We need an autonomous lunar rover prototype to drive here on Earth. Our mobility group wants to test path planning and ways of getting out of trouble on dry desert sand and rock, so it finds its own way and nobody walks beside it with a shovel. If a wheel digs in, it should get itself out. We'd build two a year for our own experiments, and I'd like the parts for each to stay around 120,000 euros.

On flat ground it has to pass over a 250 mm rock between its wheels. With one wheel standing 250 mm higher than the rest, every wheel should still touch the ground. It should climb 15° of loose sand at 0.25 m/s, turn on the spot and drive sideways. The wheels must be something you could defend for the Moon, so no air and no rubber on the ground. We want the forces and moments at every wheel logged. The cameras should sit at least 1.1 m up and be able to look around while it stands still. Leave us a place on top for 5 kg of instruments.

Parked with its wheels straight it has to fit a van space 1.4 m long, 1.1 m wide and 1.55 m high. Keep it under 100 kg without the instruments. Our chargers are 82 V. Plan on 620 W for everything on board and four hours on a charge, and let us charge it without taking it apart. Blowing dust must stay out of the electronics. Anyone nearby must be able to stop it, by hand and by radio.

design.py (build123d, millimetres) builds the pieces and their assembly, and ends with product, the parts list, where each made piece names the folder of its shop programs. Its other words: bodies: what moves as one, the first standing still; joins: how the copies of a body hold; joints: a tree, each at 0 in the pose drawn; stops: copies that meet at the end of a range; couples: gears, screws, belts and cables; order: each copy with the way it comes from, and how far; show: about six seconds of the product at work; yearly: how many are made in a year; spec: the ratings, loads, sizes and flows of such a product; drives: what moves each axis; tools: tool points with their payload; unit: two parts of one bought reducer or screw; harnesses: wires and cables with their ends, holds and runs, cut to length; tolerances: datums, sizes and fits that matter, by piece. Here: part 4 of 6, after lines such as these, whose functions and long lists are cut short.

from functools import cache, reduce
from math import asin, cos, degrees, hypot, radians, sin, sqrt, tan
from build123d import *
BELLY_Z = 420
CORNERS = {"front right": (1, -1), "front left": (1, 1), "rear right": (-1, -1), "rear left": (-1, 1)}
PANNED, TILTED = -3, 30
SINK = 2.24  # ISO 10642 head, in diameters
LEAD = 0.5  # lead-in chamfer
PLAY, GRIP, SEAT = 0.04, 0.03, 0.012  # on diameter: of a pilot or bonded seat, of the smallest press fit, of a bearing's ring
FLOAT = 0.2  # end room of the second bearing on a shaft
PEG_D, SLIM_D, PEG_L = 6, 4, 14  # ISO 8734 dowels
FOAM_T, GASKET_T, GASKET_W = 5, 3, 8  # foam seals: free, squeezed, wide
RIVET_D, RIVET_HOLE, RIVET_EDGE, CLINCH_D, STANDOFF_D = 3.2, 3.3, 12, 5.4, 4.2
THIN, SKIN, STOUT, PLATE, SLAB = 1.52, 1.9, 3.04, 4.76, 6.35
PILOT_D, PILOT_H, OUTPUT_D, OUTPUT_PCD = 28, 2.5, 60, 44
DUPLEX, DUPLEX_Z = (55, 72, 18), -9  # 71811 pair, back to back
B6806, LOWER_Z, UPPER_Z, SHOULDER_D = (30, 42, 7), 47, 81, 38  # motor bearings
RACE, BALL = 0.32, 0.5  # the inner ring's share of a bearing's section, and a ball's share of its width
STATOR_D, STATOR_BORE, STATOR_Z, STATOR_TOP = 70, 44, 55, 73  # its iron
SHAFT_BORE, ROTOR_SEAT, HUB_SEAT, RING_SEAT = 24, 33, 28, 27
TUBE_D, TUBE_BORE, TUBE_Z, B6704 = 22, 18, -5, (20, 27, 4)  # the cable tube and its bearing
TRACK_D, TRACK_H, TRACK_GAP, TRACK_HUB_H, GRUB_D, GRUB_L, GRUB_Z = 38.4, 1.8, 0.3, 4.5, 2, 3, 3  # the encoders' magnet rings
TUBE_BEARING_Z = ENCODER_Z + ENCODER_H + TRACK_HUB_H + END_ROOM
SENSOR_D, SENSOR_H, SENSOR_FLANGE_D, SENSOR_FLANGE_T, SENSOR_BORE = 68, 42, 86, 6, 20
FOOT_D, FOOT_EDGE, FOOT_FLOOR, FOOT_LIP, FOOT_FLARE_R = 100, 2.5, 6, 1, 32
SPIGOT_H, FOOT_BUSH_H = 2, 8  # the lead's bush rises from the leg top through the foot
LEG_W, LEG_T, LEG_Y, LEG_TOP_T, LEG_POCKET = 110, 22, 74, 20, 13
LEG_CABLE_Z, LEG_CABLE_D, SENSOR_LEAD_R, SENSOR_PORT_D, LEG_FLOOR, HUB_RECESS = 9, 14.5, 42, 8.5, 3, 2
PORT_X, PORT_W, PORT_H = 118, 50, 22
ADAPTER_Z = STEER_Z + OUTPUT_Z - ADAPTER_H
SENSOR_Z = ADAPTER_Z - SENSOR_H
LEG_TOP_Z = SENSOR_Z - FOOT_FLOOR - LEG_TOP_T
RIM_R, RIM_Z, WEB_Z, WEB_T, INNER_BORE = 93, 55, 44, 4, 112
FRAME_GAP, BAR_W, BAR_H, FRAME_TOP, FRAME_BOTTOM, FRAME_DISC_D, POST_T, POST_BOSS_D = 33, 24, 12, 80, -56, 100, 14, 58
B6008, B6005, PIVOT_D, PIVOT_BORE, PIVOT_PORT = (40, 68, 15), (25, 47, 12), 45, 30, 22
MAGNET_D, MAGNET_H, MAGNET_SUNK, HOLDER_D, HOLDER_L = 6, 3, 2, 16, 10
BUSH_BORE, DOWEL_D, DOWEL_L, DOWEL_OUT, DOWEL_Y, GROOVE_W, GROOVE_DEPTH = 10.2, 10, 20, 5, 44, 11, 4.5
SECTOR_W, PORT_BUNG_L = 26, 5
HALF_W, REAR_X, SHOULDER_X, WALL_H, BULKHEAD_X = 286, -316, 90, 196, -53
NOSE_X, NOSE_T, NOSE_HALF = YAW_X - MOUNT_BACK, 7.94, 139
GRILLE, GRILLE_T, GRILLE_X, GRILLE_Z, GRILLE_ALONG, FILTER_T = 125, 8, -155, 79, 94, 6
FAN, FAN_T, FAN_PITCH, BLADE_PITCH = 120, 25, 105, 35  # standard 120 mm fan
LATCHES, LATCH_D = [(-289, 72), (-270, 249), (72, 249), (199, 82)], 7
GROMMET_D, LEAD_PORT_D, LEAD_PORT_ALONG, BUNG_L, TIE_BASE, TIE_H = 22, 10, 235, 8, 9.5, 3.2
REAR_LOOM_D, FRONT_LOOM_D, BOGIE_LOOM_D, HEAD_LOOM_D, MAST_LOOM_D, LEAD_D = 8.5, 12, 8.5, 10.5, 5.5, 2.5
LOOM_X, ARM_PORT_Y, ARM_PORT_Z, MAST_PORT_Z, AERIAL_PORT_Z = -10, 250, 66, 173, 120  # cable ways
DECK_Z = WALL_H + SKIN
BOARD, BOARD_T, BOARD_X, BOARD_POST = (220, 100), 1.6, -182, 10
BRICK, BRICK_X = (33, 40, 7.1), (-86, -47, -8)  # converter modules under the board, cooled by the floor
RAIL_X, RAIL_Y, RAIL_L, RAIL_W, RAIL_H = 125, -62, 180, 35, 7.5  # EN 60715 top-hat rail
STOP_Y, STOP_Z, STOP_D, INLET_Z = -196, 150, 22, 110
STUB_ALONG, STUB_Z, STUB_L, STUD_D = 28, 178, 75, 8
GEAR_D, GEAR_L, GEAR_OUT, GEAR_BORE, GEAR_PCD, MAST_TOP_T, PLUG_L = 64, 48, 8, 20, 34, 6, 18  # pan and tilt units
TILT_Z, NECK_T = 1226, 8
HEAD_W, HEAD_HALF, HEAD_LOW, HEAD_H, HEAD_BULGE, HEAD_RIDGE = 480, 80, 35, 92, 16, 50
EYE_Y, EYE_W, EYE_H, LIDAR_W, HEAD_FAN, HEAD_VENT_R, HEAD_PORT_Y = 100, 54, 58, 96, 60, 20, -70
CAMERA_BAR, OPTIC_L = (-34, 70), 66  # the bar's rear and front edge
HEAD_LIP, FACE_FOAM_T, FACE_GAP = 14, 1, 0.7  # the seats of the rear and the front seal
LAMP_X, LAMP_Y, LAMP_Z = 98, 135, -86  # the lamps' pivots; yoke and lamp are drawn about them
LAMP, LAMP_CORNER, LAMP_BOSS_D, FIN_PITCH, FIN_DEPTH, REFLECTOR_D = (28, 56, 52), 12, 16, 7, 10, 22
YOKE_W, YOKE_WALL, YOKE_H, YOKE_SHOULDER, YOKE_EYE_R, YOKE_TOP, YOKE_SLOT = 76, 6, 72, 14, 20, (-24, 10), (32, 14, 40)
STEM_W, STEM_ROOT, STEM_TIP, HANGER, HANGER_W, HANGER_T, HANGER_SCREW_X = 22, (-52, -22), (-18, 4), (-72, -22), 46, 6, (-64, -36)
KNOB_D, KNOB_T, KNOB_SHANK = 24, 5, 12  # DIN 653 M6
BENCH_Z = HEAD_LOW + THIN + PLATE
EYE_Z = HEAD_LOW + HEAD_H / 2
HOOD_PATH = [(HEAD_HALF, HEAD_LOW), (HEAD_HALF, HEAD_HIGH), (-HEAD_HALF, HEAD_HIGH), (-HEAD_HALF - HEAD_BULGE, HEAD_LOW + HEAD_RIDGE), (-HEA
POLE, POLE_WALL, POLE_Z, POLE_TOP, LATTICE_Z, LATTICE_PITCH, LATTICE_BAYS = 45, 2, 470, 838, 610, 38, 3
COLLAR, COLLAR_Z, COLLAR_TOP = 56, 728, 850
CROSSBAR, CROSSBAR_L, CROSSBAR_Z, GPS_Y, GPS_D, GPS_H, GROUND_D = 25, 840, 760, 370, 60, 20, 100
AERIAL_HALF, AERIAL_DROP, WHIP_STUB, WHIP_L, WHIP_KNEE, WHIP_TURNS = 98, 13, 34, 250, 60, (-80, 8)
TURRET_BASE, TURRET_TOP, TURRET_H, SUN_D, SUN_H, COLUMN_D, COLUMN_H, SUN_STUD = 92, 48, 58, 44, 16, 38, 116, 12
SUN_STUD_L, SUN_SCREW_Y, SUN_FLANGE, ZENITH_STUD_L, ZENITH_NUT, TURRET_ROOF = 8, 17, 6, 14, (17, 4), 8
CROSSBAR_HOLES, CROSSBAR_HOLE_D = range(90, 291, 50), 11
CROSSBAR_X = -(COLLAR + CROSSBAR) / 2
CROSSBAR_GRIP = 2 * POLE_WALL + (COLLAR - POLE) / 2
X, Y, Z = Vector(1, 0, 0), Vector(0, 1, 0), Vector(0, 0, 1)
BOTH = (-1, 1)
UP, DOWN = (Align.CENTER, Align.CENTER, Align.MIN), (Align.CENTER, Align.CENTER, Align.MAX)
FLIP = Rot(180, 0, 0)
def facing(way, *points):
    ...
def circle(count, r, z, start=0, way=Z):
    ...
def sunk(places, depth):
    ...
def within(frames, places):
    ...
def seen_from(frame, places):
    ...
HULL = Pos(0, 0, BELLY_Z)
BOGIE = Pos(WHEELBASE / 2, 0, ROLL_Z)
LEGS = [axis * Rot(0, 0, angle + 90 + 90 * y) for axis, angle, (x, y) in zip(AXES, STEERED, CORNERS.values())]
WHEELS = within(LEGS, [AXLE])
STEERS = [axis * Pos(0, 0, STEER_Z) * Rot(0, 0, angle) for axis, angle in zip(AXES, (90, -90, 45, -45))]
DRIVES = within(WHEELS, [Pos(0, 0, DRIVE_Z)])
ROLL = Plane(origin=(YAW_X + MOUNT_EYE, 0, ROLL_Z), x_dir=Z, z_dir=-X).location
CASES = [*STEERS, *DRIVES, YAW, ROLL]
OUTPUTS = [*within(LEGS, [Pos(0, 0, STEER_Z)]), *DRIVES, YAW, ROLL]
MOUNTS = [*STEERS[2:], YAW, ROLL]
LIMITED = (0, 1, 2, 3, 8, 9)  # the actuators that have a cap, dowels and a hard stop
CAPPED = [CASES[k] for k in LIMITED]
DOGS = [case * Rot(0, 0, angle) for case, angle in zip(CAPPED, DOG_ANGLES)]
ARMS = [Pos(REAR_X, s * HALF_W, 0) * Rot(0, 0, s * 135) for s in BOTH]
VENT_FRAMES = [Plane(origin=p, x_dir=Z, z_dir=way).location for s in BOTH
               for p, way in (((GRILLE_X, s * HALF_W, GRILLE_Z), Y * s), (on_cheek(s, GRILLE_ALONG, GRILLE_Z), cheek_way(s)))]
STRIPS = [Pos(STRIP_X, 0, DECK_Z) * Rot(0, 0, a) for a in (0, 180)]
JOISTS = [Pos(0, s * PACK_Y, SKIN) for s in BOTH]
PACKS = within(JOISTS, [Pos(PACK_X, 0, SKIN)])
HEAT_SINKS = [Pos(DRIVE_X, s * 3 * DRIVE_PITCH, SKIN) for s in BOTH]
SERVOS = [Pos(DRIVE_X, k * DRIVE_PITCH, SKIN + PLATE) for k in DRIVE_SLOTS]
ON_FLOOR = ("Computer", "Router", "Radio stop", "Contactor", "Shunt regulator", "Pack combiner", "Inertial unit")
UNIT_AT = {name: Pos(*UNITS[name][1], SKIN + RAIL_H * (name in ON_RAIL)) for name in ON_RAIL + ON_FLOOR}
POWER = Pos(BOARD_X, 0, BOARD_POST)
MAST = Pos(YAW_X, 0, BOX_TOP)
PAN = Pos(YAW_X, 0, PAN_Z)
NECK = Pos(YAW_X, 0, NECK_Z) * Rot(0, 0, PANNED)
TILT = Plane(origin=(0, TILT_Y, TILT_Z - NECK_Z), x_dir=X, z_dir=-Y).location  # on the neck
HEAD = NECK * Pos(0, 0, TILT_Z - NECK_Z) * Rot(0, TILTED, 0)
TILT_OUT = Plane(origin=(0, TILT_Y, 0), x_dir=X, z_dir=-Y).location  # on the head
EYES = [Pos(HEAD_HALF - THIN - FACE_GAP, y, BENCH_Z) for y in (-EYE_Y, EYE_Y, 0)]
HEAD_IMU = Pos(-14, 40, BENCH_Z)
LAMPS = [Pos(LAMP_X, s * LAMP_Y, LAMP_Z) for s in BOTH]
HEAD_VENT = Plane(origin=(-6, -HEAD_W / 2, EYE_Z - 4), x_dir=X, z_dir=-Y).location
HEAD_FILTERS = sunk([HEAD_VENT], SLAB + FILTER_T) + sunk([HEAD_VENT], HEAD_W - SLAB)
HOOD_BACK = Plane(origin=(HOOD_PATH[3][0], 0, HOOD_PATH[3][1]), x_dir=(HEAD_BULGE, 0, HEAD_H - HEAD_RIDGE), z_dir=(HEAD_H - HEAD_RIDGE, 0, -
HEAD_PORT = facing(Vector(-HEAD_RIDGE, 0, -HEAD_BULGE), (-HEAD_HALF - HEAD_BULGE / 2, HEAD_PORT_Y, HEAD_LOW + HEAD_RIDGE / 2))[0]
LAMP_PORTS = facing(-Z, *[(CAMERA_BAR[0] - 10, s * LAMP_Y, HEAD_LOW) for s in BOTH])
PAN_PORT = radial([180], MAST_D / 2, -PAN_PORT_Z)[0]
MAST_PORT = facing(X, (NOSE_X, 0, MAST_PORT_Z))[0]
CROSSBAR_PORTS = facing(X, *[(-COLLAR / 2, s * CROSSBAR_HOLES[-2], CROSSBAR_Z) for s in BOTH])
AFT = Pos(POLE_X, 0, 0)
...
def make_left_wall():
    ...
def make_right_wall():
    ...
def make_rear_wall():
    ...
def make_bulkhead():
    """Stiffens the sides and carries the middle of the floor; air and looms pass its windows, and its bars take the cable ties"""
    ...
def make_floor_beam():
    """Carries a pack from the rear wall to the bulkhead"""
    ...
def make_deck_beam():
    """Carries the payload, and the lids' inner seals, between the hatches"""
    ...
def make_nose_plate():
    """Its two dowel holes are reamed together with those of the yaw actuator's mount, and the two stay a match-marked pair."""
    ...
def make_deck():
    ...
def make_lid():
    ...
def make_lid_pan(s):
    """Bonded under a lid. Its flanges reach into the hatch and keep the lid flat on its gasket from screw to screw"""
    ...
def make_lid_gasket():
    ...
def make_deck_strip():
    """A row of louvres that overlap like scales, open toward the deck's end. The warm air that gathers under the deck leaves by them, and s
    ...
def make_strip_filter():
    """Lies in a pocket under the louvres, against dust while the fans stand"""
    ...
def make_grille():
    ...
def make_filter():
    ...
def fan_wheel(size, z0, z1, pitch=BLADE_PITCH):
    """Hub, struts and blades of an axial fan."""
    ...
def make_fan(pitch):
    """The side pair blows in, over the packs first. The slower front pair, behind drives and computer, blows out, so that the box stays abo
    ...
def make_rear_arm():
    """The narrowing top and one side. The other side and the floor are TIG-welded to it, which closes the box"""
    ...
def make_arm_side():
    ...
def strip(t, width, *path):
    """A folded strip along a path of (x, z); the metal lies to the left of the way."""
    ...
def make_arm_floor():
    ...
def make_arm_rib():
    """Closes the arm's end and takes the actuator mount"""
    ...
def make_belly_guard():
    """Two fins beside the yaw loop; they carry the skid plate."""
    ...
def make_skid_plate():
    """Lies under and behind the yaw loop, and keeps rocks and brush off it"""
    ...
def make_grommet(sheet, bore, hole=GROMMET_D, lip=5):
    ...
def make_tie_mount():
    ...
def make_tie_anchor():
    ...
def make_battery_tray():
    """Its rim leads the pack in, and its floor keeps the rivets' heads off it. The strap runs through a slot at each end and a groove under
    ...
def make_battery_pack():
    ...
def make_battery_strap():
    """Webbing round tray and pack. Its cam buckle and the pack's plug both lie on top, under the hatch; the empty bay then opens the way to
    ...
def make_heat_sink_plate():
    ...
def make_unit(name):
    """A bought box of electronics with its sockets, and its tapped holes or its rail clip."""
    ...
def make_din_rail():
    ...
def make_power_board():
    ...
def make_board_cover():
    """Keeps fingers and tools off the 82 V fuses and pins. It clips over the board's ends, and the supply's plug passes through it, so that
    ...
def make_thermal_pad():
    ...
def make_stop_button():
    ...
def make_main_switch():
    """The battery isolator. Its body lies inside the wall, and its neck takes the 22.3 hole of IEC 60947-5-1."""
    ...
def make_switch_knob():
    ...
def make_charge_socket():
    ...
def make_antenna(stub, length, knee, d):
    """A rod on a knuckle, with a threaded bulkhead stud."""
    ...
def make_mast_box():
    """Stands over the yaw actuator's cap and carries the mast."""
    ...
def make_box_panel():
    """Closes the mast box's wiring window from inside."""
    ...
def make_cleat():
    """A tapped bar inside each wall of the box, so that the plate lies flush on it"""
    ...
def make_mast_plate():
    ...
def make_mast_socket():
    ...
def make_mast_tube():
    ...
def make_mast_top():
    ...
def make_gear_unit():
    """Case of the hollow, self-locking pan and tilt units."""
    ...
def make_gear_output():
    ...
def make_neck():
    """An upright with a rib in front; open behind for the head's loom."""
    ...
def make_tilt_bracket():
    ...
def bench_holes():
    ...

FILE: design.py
def make_head_floor():
    """Its back rises to the hood's ridge, where a lip turns in under the hood and carries the seal."""
    ridge, heel = [Vector(x, 0, z) for x, z in HOOD_PATH[-2:]]
    down, toe, wide = (heel - ridge).normalized(), Vector(HEAD_HALF - THIN - FACE_GAP, 0, HEAD_LOW), Y * HEAD_W / 2
    seam = ridge + down * (THIN + GASKET_T) / down.dot(HOOD_BACK.z_dir)
    with BuildPart() as part:
        folded(THIN, -Z, [heel - wide, heel + wide, toe + wide, toe - wide], (0, [heel - wide, heel + wide, seam + wide, seam - wide]),
               (1, flange(seam - wide, seam + wide, HOOD_BACK.x_dir, HEAD_LIP, (SLAB + FLOAT, SLAB + FLOAT))))
        drilled([HEAD_PORT], GROMMET_D, THIN)
        cleared(bench_holes() + JAW_SCREWS[-1] + JAW_SCREWS[1], 3, THIN)
        cleared(BENCH_SCREWS + within(LAMPS, HANGER_SCREWS), 4, SLAB + THIN)
        drilled(LAMP_PORTS, LEAD_PORT_D, THIN)  # the lamps' leads
    return part.part


def make_camera_bar():
    """Keeps the cameras, the lidar and the inertial unit in line"""
    half = HEAD_W / 2 - SLAB - LEAD
    with BuildPart() as part:
        prism(oblong(*CAMERA_BAR, -half, half), Plane.XY.offset(BENCH_Z), -PLATE, 4)
        for s in BOTH:
            prism(oblong(CAMERA_BAR[0] + 12, CAMERA_BAR[1] - 12, s * 162, s * (half - 12)), Plane.XY.offset(BENCH_Z), -PLATE, 8, Mode.SUBTRACT)
        cleared(bench_holes(), 3, THIN + PLATE)
        drilled(BENCH_SCREWS + within(LAMPS, HANGER_SCREWS), 4, SLAB + THIN + PLATE)
    return part.part


def head_windows():
    front = Plane(origin=(HEAD_HALF, 0, EYE_Z), x_dir=Y, z_dir=X)
    prism(octagon(LIDAR_W, EYE_H, 14), front, -THIN - FACE_FOAM_T, 2, Mode.SUBTRACT)
    for s in BOTH:
        prism(oblong(s * EYE_Y - EYE_W / 2, s * EYE_Y + EYE_W / 2, -EYE_H / 2, EYE_H / 2), front, -THIN - FACE_FOAM_T, 2, Mode.SUBTRACT)


def make_head_hood():
    with BuildPart() as part:
        strip(THIN, HEAD_W, *HOOD_PATH[:-1])
        head_windows()
        cleared(HOOD_SCREWS[-1] + HOOD_SCREWS[1], 3, THIN)
    return part.part


def make_head_seal():
    """Between the floor's lip and the back of the hood"""
    with BuildPart() as part:
        prism(centred(GASKET_W, HEAD_W - 2 * SLAB), Plane.XY.offset(-FOAM_T / 2), FOAM_T)
    return part.part


def make_face_gasket():
    """Seals the hood's front to the cameras, the lidar and the floor's edge"""
    wide, narrow = HEAD_W / 2 - SLAB, EYE_Y + EYE_W / 2 + GASKET_W
    side = [(wide, HEAD_LOW), (wide, HEAD_LOW + GASKET_W), (narrow, HEAD_LOW + GASKET_W), (narrow, EYE_Z + EYE_H / 2 + GASKET_W)]
    with BuildPart() as part:
        prism(side + [(-y, z) for y, z in reversed(side)], Plane.YZ.offset(HEAD_HALF - THIN), -FACE_FOAM_T)
        head_windows()
    return part.part


def make_head_filter():
    """Bonded by its rim over the air holes of each end; the fan's lead is pushed through it"""
    with BuildPart() as part:
        prism(centred(HEAD_FAN + 4, HEAD_FAN + 4), Plane.XY, FILTER_T, 8)
        drilled(facing(Z, (-HEAD_VENT_R, 0, FILTER_T)), 1.6, FILTER_T)
    return part.part


def make_head_end():
    with BuildPart() as part:
        with BuildSketch(Plane.XZ.offset(HEAD_W / 2)) as side:
            Polygon(*HOOD_PATH, align=None)
            offset(amount=-THIN, kind=Kind.INTERSECTION)
            fillet(side.vertices(), 3)
        extrude(amount=-SLAB)
        drilled(within([HEAD_VENT], circle(6, HEAD_VENT_R, 0)), 13, SLAB)  # air
        drilled(within([HEAD_VENT], sunk(HEAD_FAN_SCREWS, 3)), 3, SLAB)
        tapped(sunk(HOOD_SCREWS[-1] + JAW_SCREWS[-1], THIN), 3, 8)
    return part.part


def make_head_fan():
    with BuildPart() as part:
        prism(centred(HEAD_FAN, HEAD_FAN), Plane.XY, 3, 5)
        sleeve(0, HEAD_FAN - 1, 0, 16)
        drilled(facing(Z, (0, 0, 16)), HEAD_FAN - 4, 16)
        fan_wheel(HEAD_FAN - 1, 0, 15)
        cleared(HEAD_FAN_SCREWS, 3, 3)
    return part.part


def make_optic(width, lens, *plugs):
    """A camera or the lidar: its dark front fills a window of the hood."""
    middle = EYE_Z - BENCH_Z
    with BuildPart() as part:
        prism(oblong(-width / 2 - 2, width / 2 + 2, 0, middle + EYE_H / 2 + 2), Plane.YZ, -26, 3)
        prism(oblong(6 - width / 2, width / 2 - 6, 0, middle + 22), Plane.YZ, -OPTIC_L, 3)
        with Locations(*facing(X, (0, 0, middle))):
            Cone(lens / 2 - 6, lens / 2, 8, align=DOWN, mode=Mode.SUBTRACT)
        for plug in plugs:
            socket(*PLUGS[plug])
        drilled(sunk(EYE_SCREWS, THIN + PLATE), 3, 8)
    return part.part


def make_lamp_yoke():
    """A stem under the head, and an open fork in which two knobs clamp the lamp at its aim."""
    top, half = HEAD_LOW - LAMP_Z - HANGER_T, YOKE_W / 2
    with BuildPart() as part:
        with BuildSketch(Plane.XZ):
            with BuildLine():
                Polyline((YOKE_EYE_R, 0), (YOKE_TOP[1], YOKE_H), (YOKE_TOP[0], YOKE_H), (-YOKE_EYE_R, 0))
                CenterArc((0, 0), YOKE_EYE_R, 180, 180)
            make_face()
            with Locations((sum(YOKE_TOP) / 4, YOKE_SLOT[2])):
                SlotOverall(*YOKE_SLOT[:2], rotation=95, mode=Mode.SUBTRACT)
        extrude(amount=half, both=True)
        with BuildSketch(Plane.YZ):
            RectangleRounded(YOKE_W, 2 * YOKE_H, YOKE_SHOULDER)
            RectangleRounded(YOKE_W - 2 * YOKE_WALL, 2 * (YOKE_H - YOKE_WALL), YOKE_SHOULDER - YOKE_WALL, mode=Mode.SUBTRACT)
        extrude(amount=half, both=True, mode=Mode.INTERSECT)
        prism([(STEM_ROOT[0], top), (STEM_TIP[0], YOKE_H), (STEM_TIP[1], YOKE_H), (STEM_ROOT[1], top)], Plane.XZ.offset(-STEM_W / 2), STEM_W)
        prism(oblong(*HANGER, -HANGER_W / 2, HANGER_W / 2), Plane.XY.offset(top), HANGER_T, 5)
        cleared(HANGER_SCREWS, 4, HANGER_T)
        cleared(LAMP_KNOBS, 6, YOKE_WALL)
    return part.part


def make_lamp():
    depth, width, height = LAMP
    with BuildPart() as part:
        prism(centred(width, height), Plane.YZ.offset(-depth / 2), depth, LAMP_CORNER)
        with Locations(*[((FIN_DEPTH - depth) / 2, s * k * FIN_PITCH, 0) for s in BOTH for k in (1, 2, 3)]):
            Box(FIN_DEPTH, FIN_PITCH / 2, height, mode=Mode.SUBTRACT)  # cooling fins
        with Locations(*facing(X, *[(depth / 2, s * (REFLECTOR_D + 1) / 2, k * (REFLECTOR_D + 1) / 2) for s in BOTH for k in BOTH])):
            Cone(3, REFLECTOR_D / 2, 8, align=DOWN, mode=Mode.SUBTRACT)  # reflectors
        Cylinder(LAMP_BOSS_D / 2, YOKE_W - 2 * YOKE_WALL, rotation=(90, 0, 0))
        drilled(sunk(LAMP_KNOBS, YOKE_WALL), 6, 8)
        socket(*PLUGS["Lamp"])
    return part.part


def make_lamp_knob():
    with BuildPart() as part:
        turned((0, -KNOB_SHANK), (6, -KNOB_SHANK, LEAD), (6, 0), (KNOB_D, 0, LEAD), (KNOB_D, KNOB_T, 1), (0, KNOB_T))
    return part.part


# ======== Rear mast
def make_rear_mast():
    """Square tube with a lattice of triangles milled in each face."""
    with BuildPart() as part:
        prism(centred(POLE, POLE), Plane.XY.offset(POLE_Z), POLE_TOP - POLE_Z)
        prism(centred(POLE - 2 * POLE_WALL, POLE - 2 * POLE_WALL), Plane.XY.offset(POLE_Z), POLE_TOP - POLE_Z, mode=Mode.SUBTRACT)
        for plane in (Plane.XZ, Plane.YZ):
            with BuildSketch(plane):
                with Locations(*[(0, LATTICE_Z + (k + 0.5) * LATTICE_PITCH) for k in range(LATTICE_BAYS)]), PolarLocations(0, 4):
                    add(LATTICE_WINDOW)
            extrude(amount=POLE, both=True, mode=Mode.SUBTRACT)
        cleared(POLE_BOLTS + CROSSBAR_BOLTS, 5, POLE_WALL)
        drilled(sunk(POLE_BOLTS + CROSSBAR_BOLTS, POLE_WALL - POLE), 10, POLE_WALL)  # for the bolts and their key
        drilled(facing(X, (POLE / 2, 0, BELLY_Z + AERIAL_PORT_Z)), GROMMET_D, POLE_WALL)
        drilled(facing(-X, (-POLE / 2, 0, CROSSBAR_Z)), 15, POLE_WALL)
    return part.part


LATTICE_WINDOW = outline([(3.5, 0), (16.5, -13), (16.5, 13)], radius=2)


def make_backing_plate():
    """Spreads a mast bolt's pull over the rear wall"""
    with BuildPart() as part:
        prism(centred(32, 32), Plane.XY, STOUT, 4)
        cleared([Pos(0, 0, STOUT)], 5, STOUT)
    return part.part


def make_mast_collar():
    with BuildPart() as part:
        prism(centred(COLLAR, COLLAR), Plane.XY.offset(COLLAR_Z), COLLAR_TOP - COLLAR_Z, 4)
        prism(centred(POLE + 0.8, POLE + 0.8), Plane(origin=(0.4, 0, COLLAR_Z)), POLE_TOP - COLLAR_Z, mode=Mode.SUBTRACT)  # the bolts draw its back onto the mast
        drilled(facing(Z, (0, 0, COLLAR_TOP)), 26, COLLAR_TOP - POLE_TOP)
        drilled(facing(-X, (-COLLAR / 2, 0, CROSSBAR_Z)), 15, 6)
        drilled(facing(Y, (0, COLLAR / 2, (POLE_TOP + COLLAR_TOP) / 2)), 7, COLLAR)
        cleared(CROSSBAR_BOLTS, 5, CROSSBAR_GRIP)
        drilled(sunk(CROSSBAR_BOLTS, -COLLAR), 10, COLLAR)  # for the bolts and their key
        drilled(within([TURRET], sunk(TURRET_SCREWS, STOUT + 3)), 2.3, 9)
    return part.part


def make_crossbar():
    with BuildPart() as part:
        with Locations((CROSSBAR_X, 0, CROSSBAR_Z)):
            Box(CROSSBAR, CROSSBAR_L, CROSSBAR)
            Box(CROSSBAR - 2 * POLE_WALL, CROSSBAR_L, CROSSBAR - 2 * POLE_WALL, mode=Mode.SUBTRACT)
        cleared(CROSSBAR_BOLTS, 5, CROSSBAR_GRIP)
        drilled(sunk(CROSSBAR_BOLTS, CROSSBAR_GRIP + 1), 15, CROSSBAR)  # for the nuts and their socket
        cleared(within(PUCKS, PUCK_SCREWS), 4, POLE_WALL)
        drilled(within(PUCKS, sunk(PUCK_SCREWS, POLE_WALL - CROSSBAR)), 8.5, POLE_WALL)  # for the screws and their key
        drilled(facing(X, (-COLLAR / 2, 0, CROSSBAR_Z)), 15, POLE_WALL)
        drilled(facing(X, *[(-COLLAR / 2, s * y, CROSSBAR_Z) for s in BOTH for y in CROSSBAR_HOLES]), CROSSBAR_HOLE_D, CROSSBAR)
    return part.part


def make_ground_plane():
    with BuildPart() as part:
        Cylinder(GROUND_D / 2, THIN, align=UP)
        cleared(PUCK_SCREWS, 4, POLE_WALL + THIN)
    return part.part


def make_gnss_antenna():
    with BuildPart() as part:
        sleeve(0, GPS_D, THIN, THIN + GPS_H)
        fillet(part.edges().sort_by(Axis.Z)[-1], 10)
        drilled(sunk(PUCK_SCREWS, POLE_WALL + THIN), 4, 11)
        socket(*PLUGS["GNSS antenna"])
    return part.part


def make_antenna_bar():
    half = TURRET_BASE / 2
    side = [(14, -AERIAL_HALF), (14, 14 - AERIAL_HALF), (half, -half), (half, half), (14, AERIAL_HALF - 14), (14, AERIAL_HALF)]
    with BuildPart() as part:
        folded(STOUT, Z, [(x, y, 0) for x, y in side] + [(-x, -y, 0) for x, y in side],
               *[(0, flange((-14, s * AERIAL_HALF, 0), (14, s * AERIAL_HALF, 0), -Z, STOUT + AERIAL_DROP + 10)) for s in BOTH])
        drilled(facing(Z, (0, 0, 0)), 26, STOUT)
        drilled(seen_from(TURRET, WHIPS), STUD_D + 0.4, STOUT)
        cleared(TURRET_SCREWS, 3, STOUT + 3)
    return part.part


def make_sun_turret():
    with BuildPart() as part:
        loft([outline(centred(TURRET_BASE, TURRET_BASE)), outline(centred(TURRET_TOP, TURRET_TOP), Plane.XY.offset(TURRET_H))], ruled=True)
        loft([outline(octagon(56, 56, 25)), outline(octagon(38, 38, 8), Plane.XY.offset(TURRET_H - TURRET_ROOF))], ruled=True, mode=Mode.SUBTRACT)
        drilled([*SUN_FACES, Pos(0, 0, TURRET_H)], SUN_STUD + 0.2, 16)
        drilled(within(SUN_FACES, sunk(SUN_SCREWS, SUN_FLANGE)), 2.3, 8)
        cleared(TURRET_SCREWS, 3, 3)
        drilled(sunk(TURRET_SCREWS, -TURRET_H), 7, TURRET_H)
    return part.part


def sun_eye(name, d, height, stud):
    turned((0, -stud), (SUN_STUD, -stud), (SUN_STUD, 0), (d, 0), (d, height, 2), (d - 16, height), (d - 22, height - 3), (0, height - 3))
    socket(*PLUGS[name])

def make_sun_sensor():
    """Its spigot centres it in the turret, and two screws hold and clock it."""
    with BuildPart() as part:
        sun_eye("Sun sensor", SUN_D, SUN_H, SUN_STUD_L)
        cleared(SUN_SCREWS, 3, SUN_FLANGE)
        drilled(sunk(SUN_SCREWS, SUN_FLANGE - SUN_H), 5.8, SUN_H - SUN_FLANGE)
    return part.part


def make_zenith_sensor():
    """Stands on a threaded stud, with a nut inside the turret."""
    with BuildPart() as part:
        sun_eye("Zenith sensor", COLUMN_D, COLUMN_H, ZENITH_STUD_L)
    return part.part


# ======== Standard parts
@cache
def make_screw(name):
    kind, size = name.split()
    m, length = map(float, size.lstrip("M").split("x"))
    shank = [(0, -length), (m, -length, 0.1 * m)]
    with BuildPart() as part:
        if kind == "ISO4762":
            head, top, key = {3: 5.5, 4: 7, 5: 8.5, 6: 10}[m], m, {3: 2.5, 4: 3, 5: 4, 6: 5}[m]
            turned(*shank, (m, 0), (head, 0), (head, top, 0.1 * m), (0, top))
        elif kind == "ISO7380":
            head, top, key = {3: 5.7, 4: 7.6, 5: 9.5, 6: 10.5}[m], 0.55 * m, {3: 2, 4: 2.5, 5: 3, 6: 4}[m]
            turned(*shank, (m, 0), (head, 0), (head, 0.15 * top), (0.8 * head, 0.65 * top), (0.46 * head, top), (0, top))
        elif kind == "ISO10642":
            top, key = 0, {3: 2, 4: 2.5, 5: 3, 6: 4}[m]
            turned(*shank, (m, m * (1 - SINK) / 2), (m * SINK, 0), (0, 0))
        else:
            top, key = 2.4, 2
            turned((0, -length), (0.6, -length), (m, 2.3 - length), (m, 0), (5.5, 0), (5.5, top, 1), (0, top))
        with BuildSketch(Plane.XY.offset(top)):
            RegularPolygon(key / 2, 6, major_radius=False)
        extrude(amount=-0.45 * m, mode=Mode.SUBTRACT)
    return part.part


def make_wing_screw():
    """Its shoulder lands on the deck, and so sets the gasket's squeeze."""
    shoulder = -THIN - GASKET_T
    with BuildPart() as part:
        turned((0, shoulder - 5), (4, shoulder - 5), (4, shoulder), (LATCH_D, shoulder), (LATCH_D, 0), (14, 0), (14, 3, 1), (0, 3))
        prism([(-5, 2), (5, 2), (12, 7), (12, 11), (-12, 11), (-12, 7)], Plane.XZ.offset(-1), 2)
    return part.part


def make_set_screw():
    with BuildPart() as part:
        turned((0, -GRUB_L), (GRUB_D, -GRUB_L, 0.24), (GRUB_D, 0), (0, 0))
        with BuildSketch():
            RegularPolygon(0.45, 6, major_radius=False)
        extrude(amount=-1.2, mode=Mode.SUBTRACT)
    return part.part


def make_peg(d, out=PEG_L / 2):
    """A dowel that stands so far out of the face it is pressed into."""
    with BuildPart() as part:
        turned((0, out - PEG_L), (d, out - PEG_L, LEAD), (d, out, 0.3), (0, out))
    return part.part


def make_rivet(grip):
    with BuildPart() as part:
        turned((0, 1.9), (2.6, 1.6), (4.8, 0.8), (5.6, 0), (RIVET_D, 0), (RIVET_D, -grip), (5.6, -grip), (4.8, -grip - 0.8), (2.6, -grip - 1.6), (0, -grip - 1.9))
    return part.part


def make_nut(m, flats, height):
    with BuildPart() as part:
        with BuildSketch():
            RegularPolygon(flats / 2, 6, major_radius=False)
            Circle(m / 2, mode=Mode.SUBTRACT)
        extrude(amount=height)
    return part.part


def make_lock_nut():
    with BuildPart() as part:
        add(make_nut(5, 8, 4.7))
        turned((5, 4.7), (7.5, 4.7), (6.4, 6.2), (5, 6.2))
    return part.part


def make_clinch_nut():
    with BuildPart() as part:
        turned((4, -0.9), (CLINCH_D, -0.9), (CLINCH_D, 0), (7.9, 0), (7.9, 2), (4, 2))
    return part.part


def bearing_rings(size, z=0):
    bore, outside, width = size
    race = bore + RACE * (outside - bore)
    return make_ring(bore, race, z, z + width), make_ring(race + 0.1, outside, z, z + width)


def make_floating_bearing(size, outer):
    """The balls run in the inner ring's groove, and so keep a floating outer ring in its place."""
    bore, outside, width = size
    with BuildPart() as part:
        add(bearing_rings(size)[outer])
        with Locations((0, 0, width / 2)):
            Torus((bore + outside) / 4, BALL * width / 2 + (0 if outer else 0.1), mode=Mode.ADD if outer else Mode.SUBTRACT)
    return part.part


def at(places, piece):
    return [place * piece for place in places]


def screws(name, *chain):
    """Copies of a screw at places given in a chain of frames."""
    return at(reduce(within, chain), make_screw(SCREWS[name]))


# Blackened screws are of class 12.9, zinc-plated machine screws of class 10.9; all but those in lock nuts and plastic are set with medium thread locker.
SCREWS = {
    "Seal screw": "ISO10642 M4x16", "Flexspline screw": "ISO4762 M5x16", "Spline screw": "ISO4762 M4x20", "Motor screw": "ISO4762 M3x10", "Brake screw": "ISO4762 M3x30",
    "Ring screw": "ISO10642 M4x16", "Sleeve screw": "ISO10642 M4x12", "Cap screw": "ISO10642 M3x10", "Mount screw": "ISO10642 M6x16",
    "Adapter screw": "ISO4762 M6x16", "Sensor screw": "ISO4762 M4x12", "Leg top screw": "ISO4762 M5x20", "Leg screw": "ISO4762 M5x25", "Hub screw": "ISO4762 M4x25",
    "Leg cover screw": "ISO7380 M3x8", "Pocket screw": "ISO7380 M3x8", "Wall screw": "ISO7380 M3x6", "Tray screw": "TAPPING 2.9x13",
    "Wheel screw": "ISO7380 M6x16", "Rim screw": "ISO7380 M5x16", "Hub cap screw": "ISO10642 M3x8",
    "Tip screw": "ISO7380 M5x16", "Frame screw": "ISO10642 M6x20", "Bar screw": "ISO4762 M5x20", "Bow screw": "ISO7380 M5x12", "Encoder screw": "ISO7380 M3x8", "Cover screw": "ISO7380 M3x8",
    "Rib screw": "ISO7380 M4x10", "Nose screw": "ISO7380 M4x10", "Fan screw": "ISO10642 M4x20", "Strip screw": "ISO7380 M3x10", "Anchor screw": "ISO7380 M3x8",
    "Servo screw": "ISO7380 M3x12", "Unit screw": "ISO7380 M3x8", "Board screw": "ISO7380 M3x8",
    "Box screw": "ISO7380 M5x10", "Cleat screw": "ISO7380 M4x12", "Socket screw": "ISO7380 M5x12", "Mast screw": "ISO7380 M4x8", "Pan screw": "ISO4762 M4x30",
    "Neck screw": "ISO7380 M4x16", "Tilt screw": "ISO7380 M4x12", "Optic screw": "ISO7380 M3x12", "Head screw": "ISO7380 M3x8", "Lamp screw": "ISO7380 M4x12",
    "Mast bolt": "ISO4762 M5x16", "Crossbar bolt": "ISO4762 M5x18", "Antenna screw": "ISO4762 M4x12", "Turret screw": "TAPPING 2.9x13", "Sun sensor screw": "TAPPING 2.9x13",
}


def upset_over(sheet, places):
    return [(sheet, place) for place in places]


# The rows as they are riveted; each rivet with the sheet that its tail is upset over
SHELL_RIVETS = {
    "rear": upset_over("Floor-1", REAR_RIVETS),
    **{side: upset_over("Floor-1", SIDE_RIVETS[s]) + upset_over("Rear wall-1", SEAM_RIVETS[s]) for side, s in zip(("right", "left"), BOTH)},
    "web": upset_over("Bulkhead-1", WEB_RIVETS[-1] + WEB_RIVETS[1] + SILL_RIVETS),
    "joists": [rivet for k, joist in enumerate(JOISTS, 1) for rivet in upset_over(f"Floor beam-{k}", within([joist], JOIST_RIVETS))],
    "spine": upset_over("Deck beam-1", SPINE_RIVETS),
    "skid": upset_over("Floor-1", SKID_RIVETS[:2]) + upset_over("Skid plate-1", SKID_RIVETS[2:]),
    "arms": list(zip([f"{side} wall-1" for side in ("Rear", "Right", "Left", "Rear") for _ in ARM_RIVETS[::2]], within(ARMS, ARM_RIVETS))),
    "heels": upset_over("Floor-1", within(ARMS, HEEL_RIVETS)),
    "guard": upset_over("Floor-1", GUARD_RIVETS),
    "deck": upset_over("Right wall-1", EAVE_RIVETS[-1]) + upset_over("Left wall-1", EAVE_RIVETS[1]) + upset_over("Rear wall-1", TAIL_RIVETS)}
RIVETED, RIVETS = zip(*[rivet for row in SHELL_RIVETS.values() for rivet in row])
ADAPTERS, SENSORS, LEG_TOPS = [within(LEGS, [Pos(0, 0, z)]) for z in (ADAPTER_Z, SENSOR_Z, LEG_TOP_Z)]
OUTER_DISCS, WHEEL_SIDES = within(WHEELS, [FLIP]), within(WHEELS, [FLIP, Pos()])
PIVOT_BEARINGS = within([BOGIE], facing(-X, (-FRAME_GAP, 0, 0)) + facing(X, (FRAME_GAP, 0, 0)))
NECK_SCREWS = within([NECK], sunk(GEAR_FRONT, GEAR_L + GEAR_OUT - NECK_T) + within([TILT], sunk(GEAR_BACK, -NECK_T)))
HEAD_SCREWS = JAW_SCREWS[-1] + JAW_SCREWS[1] + within([HEAD_VENT], HEAD_FAN_SCREWS) + HOOD_SCREWS[-1] + HOOD_SCREWS[1]
CLINCH_NUTS = within([HULL], sunk(LID_SCREWS, THIN + GASKET_T + SKIN))
MAST_NUTS = within([AFT], within(sunk(POLE_BOLTS, POLE_WALL + SKIN + STOUT) + sunk(CROSSBAR_BOLTS, CROSSBAR_GRIP), [FLIP]))
ANTENNA_NUTS = within(sunk(within([AFT], WHIPS), STOUT) + sunk([HULL * STUB], SKIN), [FLIP])

if __name__ == "__main__":
    duplex, rear_pivot, front_pivot = bearing_rings(DUPLEX, DUPLEX_Z), bearing_rings(B6008), bearing_rings(B6005)
    dowel, slim_dowel, anchors = make_peg(PEG_D), make_peg(SLIM_D), [place for host, place in ANCHORS.values()]
    flexspline, circular_spline, wave_generator = make_flexspline(), make_circular_spline(), make_wave_generator()
    motor_bearings, tube_bearings = within(CASES, [Pos(0, 0, LOWER_Z), Pos(0, 0, UPPER_Z)]), within(CASES, [Pos(0, 0, TUBE_BEARING_Z)])
    arms, vents, packs, locks = within([HULL], ARMS), within([HULL], VENT_FRAMES), within([HULL], PACKS), within([BOGIE], LOCKS)
    assembly = Compound(children=[
        HULL * make_floor(),  # Floor-1
        HULL * make_right_wall(),  # Right wall-1
        HULL * make_left_wall(),  # Left wall-1
        HULL * make_rear_wall(),  # Rear wall-1
        HULL * make_bulkhead(),  # Bulkhead-1
        HULL * make_nose_plate(),  # Nose plate-1
        HULL * make_deck(),  # Deck-1
        HULL * make_belly_guard(),  # Belly guard-1
        HULL * make_skid_plate(),  # Skid plate-1
        HULL * make_deck_beam(),  # Deck beam-1
        *at(within([HULL], JOISTS), make_floor_beam()),  # Floor beam
        *screws("Wall screw", within([HULL], WALL_SCREWS[-1] + WALL_SCREWS[1]) + within([BOGIE], BEAM_SCREWS)),  # Wall screw
        *at(within([HULL], RIVETS), make_rivet(2 * SKIN)),  # Rivet
        *screws("Nose screw", [HULL], NOSE_SCREWS[-1] + NOSE_SCREWS[1] + CHIN_SCREWS + BROW_SCREWS),  # Nose screw
        *at(within([HULL * Pos(0, 0, DECK_Z + GASKET_T / 2)], [FLIP, Pos()]), make_lid_gasket()),  # Lid gasket
        *at(within([HULL * Pos(0, 0, DECK_Z + GASKET_T + THIN / 2)], [FLIP, Pos()]), make_lid()),  # Lid
        HULL * make_lid_pan(-1),  # Right lid pan-1
        HULL * make_lid_pan(1),  # Left lid pan-1
        *at(within([HULL], LID_SCREWS), make_wing_screw()),  # Wing screw
        *at(within(CLINCH_NUTS, [FLIP]), make_clinch_nut()),  # Clinch nut
        *at(within([HULL], STRIPS), make_deck_strip()),  # Deck strip
        *at(within([HULL], STRIPS), make_strip_filter()),  # Strip filter
        *screws("Strip screw", [HULL], STRIPS, STRIP_SCREWS),  # Strip screw
        *at(vents, make_grille()),  # Grille
        *at(vents, make_filter()),  # Filter
        *at(vents[::2], make_fan(BLADE_PITCH)),  # Fan
        *at(vents[1::2], make_fan(-BLADE_PITCH)),  # Exhaust fan
        *screws("Fan screw", vents, FAN_SCREWS),  # Fan screw
        *at(within([HULL], GROMMETS[:2]), make_grommet(SKIN, REAR_LOOM_D)),  # Grommet
        HULL * GROMMETS[2] * make_grommet(SKIN, FRONT_LOOM_D),  # Loom grommet-1
        HULL * AERIAL_PORT * make_grommet(SKIN + POLE_WALL, MAST_LOOM_D),  # Mast grommet-1
        *at([BOGIE * LEAD_PORT, *within([HEAD], LAMP_PORTS)], make_grommet(THIN, LEAD_D, LEAD_PORT_D)),  # Cover grommet
        PAN * PAN_PORT * make_grommet(3, 5, LEAD_PORT_D),  # Pan grommet-1
        HULL * MAST_PORT * make_grommet(NOSE_T, PILOT_D - 4, PILOT_D),  # Nose grommet-1
        *at(within([AFT], CROSSBAR_PORTS), make_grommet(POLE_WALL, LEAD_D, CROSSBAR_HOLE_D)),  # Crossbar grommet
        *at(PIVOT_BUNGS, make_ring(BOGIE_LOOM_D, PIVOT_PORT, 0, PORT_BUNG_L)),  # Pivot cable bush
        NECK_BUNG * make_ring(HEAD_LOOM_D, GEAR_BORE, 0, BUNG_L),  # Neck cable bush-1
        *at([place for host, place in TIES.values()], make_tie_mount()),  # Tie mount
        *at(anchors, make_tie_anchor()),  # Tie anchor
        *screws("Anchor screw", anchors, ANCHOR_SCREW),  # Anchor screw
        *at(arms, make_rear_arm()),  # Rear arm
        *at(arms, make_arm_side()),  # Arm side
        *at(arms, make_arm_floor()),  # Arm floor
        *at(arms, make_arm_rib()),  # Arm rib
        *screws("Rib screw", arms, RIB_SCREWS + SOLE_SCREWS),  # Rib screw
        *at(CASES, make_gear_housing()),  # Gear housing
        *at(CASES, duplex[0]),  # Output bearing inner
        *at(CASES, duplex[1]),  # Output bearing outer
        *at(OUTPUTS, make_output_flange()),  # Output flange
        *at(OUTPUTS, make_bearing_shim()),  # Bearing shim
        *at(CASES, make_lip_seal()),  # Lip seal
        *at(DRIVES, make_seal_ring()),  # Seal ring
        *at(DOGS, make_stop_ring()),  # Stop ring
        *screws("Seal screw", CASES, SEAL_SCREWS),  # Seal screw
        *at(OUTPUTS, make_clamp_disc()),  # Clamp disc
        *at(OUTPUTS[:8], flexspline),  # Flexspline
        *at(CASES[:8], circular_spline),  # Circular spline
        *at(CASES[:8], wave_generator),  # Wave generator
        *at(OUTPUTS[8:], flexspline),  # Gimbal flexspline
        *at(CASES[8:], circular_spline),  # Gimbal circular spline
        *at(CASES[8:], wave_generator),  # Gimbal wave generator
        *screws("Flexspline screw", OUTPUTS, CUP_SCREWS),  # Flexspline screw
        *at(within(OUTPUTS, CUP_DOWELS), slim_dowel),  # Flexspline dowel
        *at(OUTPUTS, make_cable_tube()),  # Cable tube
        *at(CASES, make_bearing_plate()),  # Bearing plate
        *screws("Spline screw", CASES, SPLINE_SCREWS),  # Spline screw
        *at(CASES, make_circlip()),  # Circlip
        *at(CASES, make_motor_shaft()),  # Motor shaft
        *at(motor_bearings, make_floating_bearing(B6806, False)),  # Motor bearing inner
        *at(motor_bearings, make_floating_bearing(B6806, True)),  # Motor bearing outer
        *at(CASES, make_ring(ROTOR_SEAT, STATOR_BORE - 1, STATOR_Z, STATOR_TOP)),  # Rotor
        *at(CASES, make_stator()),  # Stator
        *at(CASES, make_motor_housing()),  # Motor housing
        *screws("Motor screw", CASES, MOTOR_SCREWS),  # Motor screw
        *at(CASES, make_brake()),  # Brake
        *at(CASES, make_brake_disc()),  # Brake disc
        *at(within(CASES, KEYS), make_key()),  # Key
        *at(CASES, make_end_plate()),  # End plate
        *at(tube_bearings, make_floating_bearing(B6704, False)),  # Tube bearing inner
        *at(tube_bearings, make_floating_bearing(B6704, True)),  # Tube bearing outer
        *at(CASES, make_encoder_head()),  # Encoder head
        *at(CASES, make_encoder_ring(RING_SEAT, GRUBS[0])),  # Input encoder ring
        *at(CASES, make_encoder_ring(B6704[0] + PLAY, GRUBS[1])),  # Output encoder ring
        *at(within(CASES, GRUBS), make_set_screw()),  # Set screw
        *at(within([OUTPUTS[k] for k in LIMITED], OUTPUT_DOWELS), dowel),  # Output dowel
        *at(within(MOUNTS[:3], MOUNT_DOWELS), dowel),  # Mount dowel
        *at(within(SENSORS, [Pos(0, 0, -FOOT_FLOOR / 2) * SENSOR_DOWEL, Pos(0, 0, SENSOR_H) * SENSOR_DOWEL * FLIP]), dowel),  # Sensor dowel
        *at(within(WHEELS, LEG_DOWELS), dowel),  # Leg dowel
        *at(within(DOGS, CASE_PINS), make_peg(PEG_D, CASE_PIN_OUT)),  # Case pin
        *screws("Brake screw", CASES, BRAKE_SCREWS),  # Brake screw
        *at(STEERS[:2], make_front_cap()),  # Front cap
        *at(MOUNTS[:3], make_cap()),  # Cap
        ROLL * make_roll_cap(),  # Roll cap-1
        SNOUT_BUNG * make_ring(FRONT_LOOM_D, TUBE_BORE, 0, BUNG_L),  # Snout cable bush-1
        *screws("Cap screw", CAPPED, CAP_SCREWS),  # Cap screw
        *at(MOUNTS[:3], make_actuator_mount()),  # Actuator mount
        ROLL * make_roll_mount(),  # Roll mount-1
        *screws("Mount screw", MOUNTS, MOUNT_SCREWS),  # Mount screw
        *screws("Ring screw", CAPPED, RING_SCREWS),  # Ring screw
        *at(ADAPTERS, make_sensor_adapter()),  # Sensor adapter
        *screws("Adapter screw", ADAPTERS, ADAPTER_SCREWS),  # Adapter screw
        *at(SENSORS, make_force_sensor()),  # Force sensor
        *screws("Sensor screw", ADAPTERS, SENSOR_SCREWS),  # Sensor screw
        *at(SENSORS, make_sensor_foot()),  # Sensor foot
        *at(LEG_TOPS, make_leg_top()),  # Leg top
        *screws("Leg top screw", LEG_TOPS, LEG_TOP_SCREWS),  # Leg top screw
        *at(WHEELS, make_leg()),  # Leg
        *at(WHEELS, make_leg_cover()),  # Leg cover
        *at(within(WHEELS, [Pos(PORT_X, 0, LEG_Y + LEG_T + THIN)]), make_port_plug()),  # Port plug
        *screws("Leg screw", WHEELS, LEG_SCREWS),  # Leg screw
        *screws("Hub screw", WHEELS, HUB_SCREWS),  # Hub screw
        *screws("Leg cover screw", WHEELS, LEG_COVER_SCREWS),  # Leg cover screw
        *at(LEG_TOPS, make_pocket_cover()),  # Pocket cover
        *screws("Pocket screw", LEG_TOPS, POCKET_SCREWS),  # Pocket screw
        *at(within(LEG_TOPS, [SENSOR_PORT]), make_ring(LEAD_D, SENSOR_PORT_D, -PORT_BUNG_L, FOOT_BUSH_H)),  # Lead bush
        *at(DRIVES, make_hub_sleeve()),  # Hub sleeve
        *at(DRIVES, make_sleeve_stopper()),  # Sleeve stopper
        *screws("Sleeve screw", DRIVES, SLEEVE_SCREWS),  # Sleeve screw

        *at(within(WHEELS, SPRING_TURNS), make_inner_tyre_spring()),  # Inner tyre spring
        *at(within(WHEELS, SPRING_TURNS), make_outer_tyre_spring()),  # Outer tyre spring
        *at(within(WHEELS, [place for springs, place in SPIKES]), make_spike()),  # Spike
        *at(OUTER_DISCS, make_outer_disc()),  # Outer disc
        *at(WHEELS, make_inner_disc()),  # Inner disc
        *at(WHEEL_SIDES, make_bead_ring()),  # Bead ring
        *at(within(WHEELS, sunk(RIM_SCREWS, WEB_Z + WEB_T)), make_wheel_spacer()),  # Wheel spacer
        *screws("Rim screw", WHEEL_SIDES, RIM_SCREWS),  # Rim screw
        *screws("Wheel screw", OUTER_DISCS, WHEEL_SCREWS),  # Wheel screw
        *at(OUTER_DISCS, make_hub_cap()),  # Hub cap
        *screws("Hub cap screw", OUTER_DISCS, STAR_SCREWS),  # Hub cap screw
        BOGIE * make_frame_plate(),  # Frame plate-1
        BOGIE * make_frame_post(),  # Frame post-1
        BOGIE * BOW * make_frame_bow(),  # Frame bow-1
        *screws("Bow screw", [BOGIE * BOW], BOW_SCREWS),  # Bow screw
        *at(within([BOGIE], POST_DOWELS), slim_dowel),  # Post dowel
        BOGIE * Pos(0, 0, FRAME_BOTTOM + BAR_H) * make_stop_pad(),  # Stop pad-1
        *screws("Frame screw", [BOGIE], FRAME_SCREWS),  # Frame screw
        *screws("Bar screw", [BOGIE], POST_SCREWS),  # Bar screw
        *at(sunk(locks, 1), make_lock_bush()),  # Lock bush
        *at(within([BOGIE], sunk(DOWELS, DOWEL_L - DOWEL_OUT)), make_ring(0, DOWEL_D, 0, DOWEL_L)),  # Stop pin
        PIVOT_BEARINGS[0] * rear_pivot[0],  # Rear pivot bearing inner-1
        PIVOT_BEARINGS[0] * rear_pivot[1],  # Rear pivot bearing outer-1
        PIVOT_BEARINGS[1] * front_pivot[0],  # Front pivot bearing inner-1
        PIVOT_BEARINGS[1] * front_pivot[1],  # Front pivot bearing outer-1
        BOGIE * make_pivot_shaft(),  # Pivot shaft-1
        PIVOT_BEARINGS[1] * Pos(0, 0, B6005[2]) * make_magnet_holder(),  # Magnet holder-1
        PIVOT_BEARINGS[1] * Pos(0, 0, B6005[2] - MAGNET_SUNK) * make_ring(0, MAGNET_D, 0, MAGNET_H),  # Pivot magnet-1
        BOGIE * make_pivot_encoder(),  # Pivot encoder-1
        *screws("Encoder screw", [BOGIE], PIVOT_ENCODER_SCREWS),  # Encoder screw
        BOGIE * make_bogie_beam(),  # Bogie beam-1
        BOGIE * make_bogie_cover(),  # Bogie cover-1
        *screws("Cover screw", [BOGIE], COVER_SCREWS),  # Cover screw
        *at(locks, make_lock_solenoid()),  # Lock solenoid
        *at(locks, make_lock_pin()),  # Lock pin
        *at(STEERS[:2], make_arm_tip()),  # Arm tip
        *screws("Tip screw", STEERS[:2], TIP_SCREWS),  # Tip screw
        *at(packs, make_battery_tray()),  # Battery tray
        *screws("Tray screw", packs, TRAY_SCREWS),  # Tray screw
        *at(packs, make_battery_pack()),  # Battery pack
        *at(packs, make_battery_strap()),  # Battery strap
        *at(within([HULL], HEAT_SINKS), make_heat_sink_plate()),  # Heat sink plate
        *at(within([HULL], SERVOS), make_unit("Servo drive")),  # Servo drive
        *screws("Servo screw", [HULL], SERVOS, SERVO_SCREWS),  # Servo screw
        HULL * UNIT_AT["Computer"] * make_unit("Computer"),  # Computer-1
        HULL * UNIT_AT["Router"] * make_unit("Router"),  # Router-1
        HULL * UNIT_AT["Radio stop"] * make_unit("Radio stop"),  # Radio stop-1
        HULL * UNIT_AT["Contactor"] * make_unit("Contactor"),  # Contactor-1
        HULL * UNIT_AT["Shunt regulator"] * make_unit("Shunt regulator"),  # Shunt regulator-1
        HULL * UNIT_AT["Pack combiner"] * make_unit("Pack combiner"),  # Pack combiner-1
        *at([HULL * UNIT_AT["Inertial unit"], HEAD * HEAD_IMU], make_unit("Inertial unit")),  # Inertial unit
        *screws("Unit screw", [HULL], [UNIT_AT[name] * p for name in ON_FLOOR for p in UNIT_SCREWS[name]]),  # Unit screw
        HULL * Pos(RAIL_X, RAIL_Y, SKIN) * make_din_rail(),  # DIN rail-1
        *at(within([HULL], RAIL_RIVETS), make_rivet(SKIN + 1)),  # Rail rivet
        HULL * UNIT_AT["IO stack"] * make_unit("IO stack"),  # IO stack-1
        HULL * UNIT_AT["Sensor hub"] * make_unit("Sensor hub"),  # Sensor hub-1
        HULL * POWER * make_power_board(),  # Power board-1
        HULL * POWER * make_board_cover(),  # Board cover-1
        *at(within([HULL * POWER], sunk(BOARD_SCREWS, BOARD_T + BOARD_POST)), make_ring(3, STANDOFF_D, 0, BOARD_POST)),  # Standoff
        *at([HULL * Pos(BOARD_X + x, 0, SKIN) for x in BRICK_X], make_thermal_pad()),  # Thermal pad
        *screws("Board screw", [HULL * POWER], BOARD_SCREWS),  # Board screw
        HULL * STOP * make_stop_button(),  # Stop button-1
        HULL * SWITCH * make_main_switch(),  # Main switch-1
        HULL * SWITCH * make_switch_knob(),  # Switch knob-1
        HULL * INLET * make_charge_socket(),  # Charge socket-1
        *at(within([HULL], [*within(sunk([STOP, INLET], SKIN), [FLIP]), SWITCH]), make_nut(STOP_D, 27, 5)),  # Button nut
        HULL * STUB * make_antenna(24, STUB_L, 90, 8),  # Stop antenna-1
        MAST * make_mast_box(),  # Mast box-1
        MAST * make_box_panel(),  # Box panel-1
        *screws("Box screw", [MAST], BOX_SCREWS),  # Box screw
        *at(within([MAST], CLEATS), make_cleat()),  # Cleat
        *screws("Cleat screw", [MAST], within(CLEATS, CLEAT_SIDE) + within(CLEATS, CLEAT_TOP)),  # Cleat screw
        MAST * make_mast_plate(),  # Mast plate-1
        MAST * Pos(0, 0, PLATE) * make_mast_socket(),  # Mast socket-1
        *screws("Socket screw", [MAST], SOCKET_SCREWS),  # Socket screw
        PAN * make_mast_tube(),  # Mast tube-1
        PAN * make_mast_top(),  # Mast top-1
        *screws("Mast screw", [PAN], PLUG_SCREWS),  # Mast screw
        *screws("Pan screw", [PAN], sunk(GEAR_BACK, -MAST_TOP_T - PLUG_L)),  # Pan screw
        *at([PAN, NECK * TILT], make_gear_unit()),  # Head gearmotor
        *at([PAN * Rot(0, 0, PANNED), HEAD * TILT_OUT], make_gear_output()),  # Head gearmotor output
        NECK * make_neck(),  # Neck-1
        *screws("Neck screw", NECK_SCREWS),  # Neck screw
        HEAD * make_tilt_bracket(),  # Tilt bracket-1
        *screws("Tilt screw", [HEAD], within([TILT_OUT], sunk(GEAR_FRONT, -SLAB)) + BENCH_SCREWS),  # Tilt screw
        HEAD * make_head_floor(),  # Head floor-1
        HEAD * make_camera_bar(),  # Camera bar-1
        *at(within([HEAD], EYES[:2]), make_optic(EYE_W, 40, "Camera")),  # Camera
        HEAD * EYES[2] * make_optic(LIDAR_W, 52, "Lidar", "Lidar supply"),  # Lidar-1
        *screws("Optic screw", [HEAD], bench_holes()),  # Optic screw
        *at([HEAD, HEAD * Pos(0, HEAD_W - SLAB, 0)], make_head_end()),  # Head end
        HEAD * HEAD_VENT * make_head_fan(),  # Head fan-1
        *at(within([HEAD], HEAD_FILTERS), make_head_filter()),  # Head filter
        HEAD * HOOD_BACK.location * Pos(HEAD_LIP - GASKET_W - 2, 0, THIN + GASKET_T / 2) * make_head_seal(),  # Head seal-1
        HEAD * make_face_gasket(),  # Face gasket-1
        HEAD * make_head_hood(),  # Head hood-1
        HEAD * HEAD_PORT * make_grommet(THIN, HEAD_LOOM_D),  # Head grommet-1
        *screws("Head screw", [HEAD], HEAD_SCREWS),  # Head screw
        *at(within([HEAD], LAMPS), make_lamp_yoke()),  # Lamp yoke
        *at(within([HEAD], LAMPS), make_lamp()),  # Lamp
        *screws("Lamp screw", [HEAD], LAMPS, HANGER_SCREWS),  # Lamp screw
        *at(within([HEAD], within(LAMPS, LAMP_KNOBS)), make_lamp_knob()),  # Lamp knob
        AFT * make_rear_mast(),  # Rear mast-1
        *screws("Mast bolt", [AFT], POLE_BOLTS),  # Mast bolt
        *at(within(sunk(within([AFT], POLE_BOLTS), POLE_WALL + SKIN), [FLIP]), make_backing_plate()),  # Backing plate
        AFT * make_mast_collar(),  # Mast collar-1
        AFT * make_crossbar(),  # Crossbar-1
        *screws("Crossbar bolt", [AFT], CROSSBAR_BOLTS),  # Crossbar bolt
        *at(MAST_NUTS, make_lock_nut()),  # Mast nut
        *at(within([AFT], PUCKS), make_ground_plane()),  # Ground plane
        *at(within([AFT], PUCKS), make_gnss_antenna()),  # GNSS antenna
        *screws("Antenna screw", [AFT], PUCKS, PUCK_SCREWS),  # Antenna screw
        AFT * TURRET * make_antenna_bar(),  # Antenna bar-1
        *at(within([AFT], WHIPS), make_antenna(WHIP_STUB, WHIP_L, WHIP_KNEE, 13)),  # Rod antenna
        *at(ANTENNA_NUTS, make_nut(STUD_D, 11, 3)),  # Antenna nut
        AFT * TURRET * make_sun_turret(),  # Sun turret-1
        *screws("Turret screw", [AFT * TURRET], TURRET_SCREWS),  # Turret screw
        *at(within([AFT * TURRET], SUN_FACES), make_sun_sensor()),  # Sun sensor
        *screws("Sun sensor screw", [AFT * TURRET], SUN_FACES, SUN_SCREWS),  # Sun sensor screw
        AFT * TURRET * Pos(0, 0, TURRET_H) * make_zenith_sensor(),  # Zenith sensor-1
        AFT * TURRET * Pos(0, 0, TURRET_H - TURRET_ROOF) * FLIP * make_nut(SUN_STUD, *ZENITH_NUT),  # Zenith nut-1
    ])


# ======== Names of copies
def of(name, k=0, count=1):
    """The k-th set of so many copies of a piece."""
    return [f"{name}-{k * count + n + 1}" for n in range(count)]


def every(name, count):
    return of(name, 0, count)


def one(name, k=0):
    return f"{name}-{k + 1}"


def kit(k, *names):
    """The k-th set of each piece; a pair is a name and how many a set has."""
    return [copy for name in names for copy in (of(name, k) if isinstance(name, str) else of(name[0], k, name[1]))]


def gear(name, k):
    return one(name, k) if k < 8 else one(f"Gimbal {name.lower()}", k - 8)


def if_limited(k, *names):
    return kit(LIMITED.index(k), *names) if k in LIMITED else []


def seal_ring(k):
    return one("Stop ring", LIMITED.index(k)) if k in LIMITED else one("Seal ring", k - 4)


def case_of(k):
    return [gear("Circular spline", k), seal_ring(k), *if_limited(k, ("Case pin", len(CASE_PINS))),
            *kit(k, "Gear housing", "Output bearing outer", "Lip seal", ("Seal screw", len(SEAL_SCREWS)), "Bearing plate", ("Spline screw", len(SPLINE_SCREWS)), ("Motor bearing outer", 2),
                 "Stator", "Motor housing", ("Motor screw", len(MOTOR_SCREWS)), "Brake", "Encoder head", "End plate", "Tube bearing outer", ("Brake screw", 3))]


def output_of(k):
    return [gear("Flexspline", k), one("Set screw", 2 * k + 1), *if_limited(k, ("Output dowel", 2)),
            *kit(k, "Output flange", "Bearing shim", "Output bearing inner", "Clamp disc", ("Flexspline screw", len(CUP_SCREWS)), ("Flexspline dowel", 2), "Cable tube", "Tube bearing inner", "Output encoder ring")]


def rotor_of(k):
    return [gear("Wave generator", k), one("Set screw", 2 * k), *kit(k, "Motor shaft", ("Motor bearing inner", 2), "Rotor", ("Key", 2), "Circlip", "Brake disc", "Input encoder ring")]


def spot(frame, *point):
    return [round(v, 3) for v in (frame * Pos(Vector(*point))).position]


def way(frame, vector=Z):
    return [round(v, 6) for v in ((frame * Pos(Vector(vector))).position - frame.position).normalized()]


AXIS_NAMES = [*[f"{c} steer" for c in CORNERS], *[f"{c} drive" for c in CORNERS], "gimbal yaw", "gimbal roll"]
CARRIERS = ["bogie", "bogie", "chassis", "chassis", *[f"{c} leg" for c in CORNERS], "chassis", "yaw link"]
CARRIED = [*[f"{c} leg" for c in CORNERS], *[f"{c} wheel" for c in CORNERS], "yaw link", "bogie frame"]
BOLTS = ("right lock", "left lock")
FANS = [copy for k in range(2) for copy in kit(k, "Fan", "Exhaust fan")]


# ======== Order of assembly
def put(copies, frame, vector=Z, travel=130):
    return {"put": [copies] if isinstance(copies, str) else copies, "from": way(frame, vector), "travel": travel}


def lifted(copy, frame, vector, travel):
    """Comes down into the open chassis, and then sideways into its place."""
    return {"put": [copy], "path": [[v * travel for v in way(frame, vector)], [0, 0, WALL_H]]}
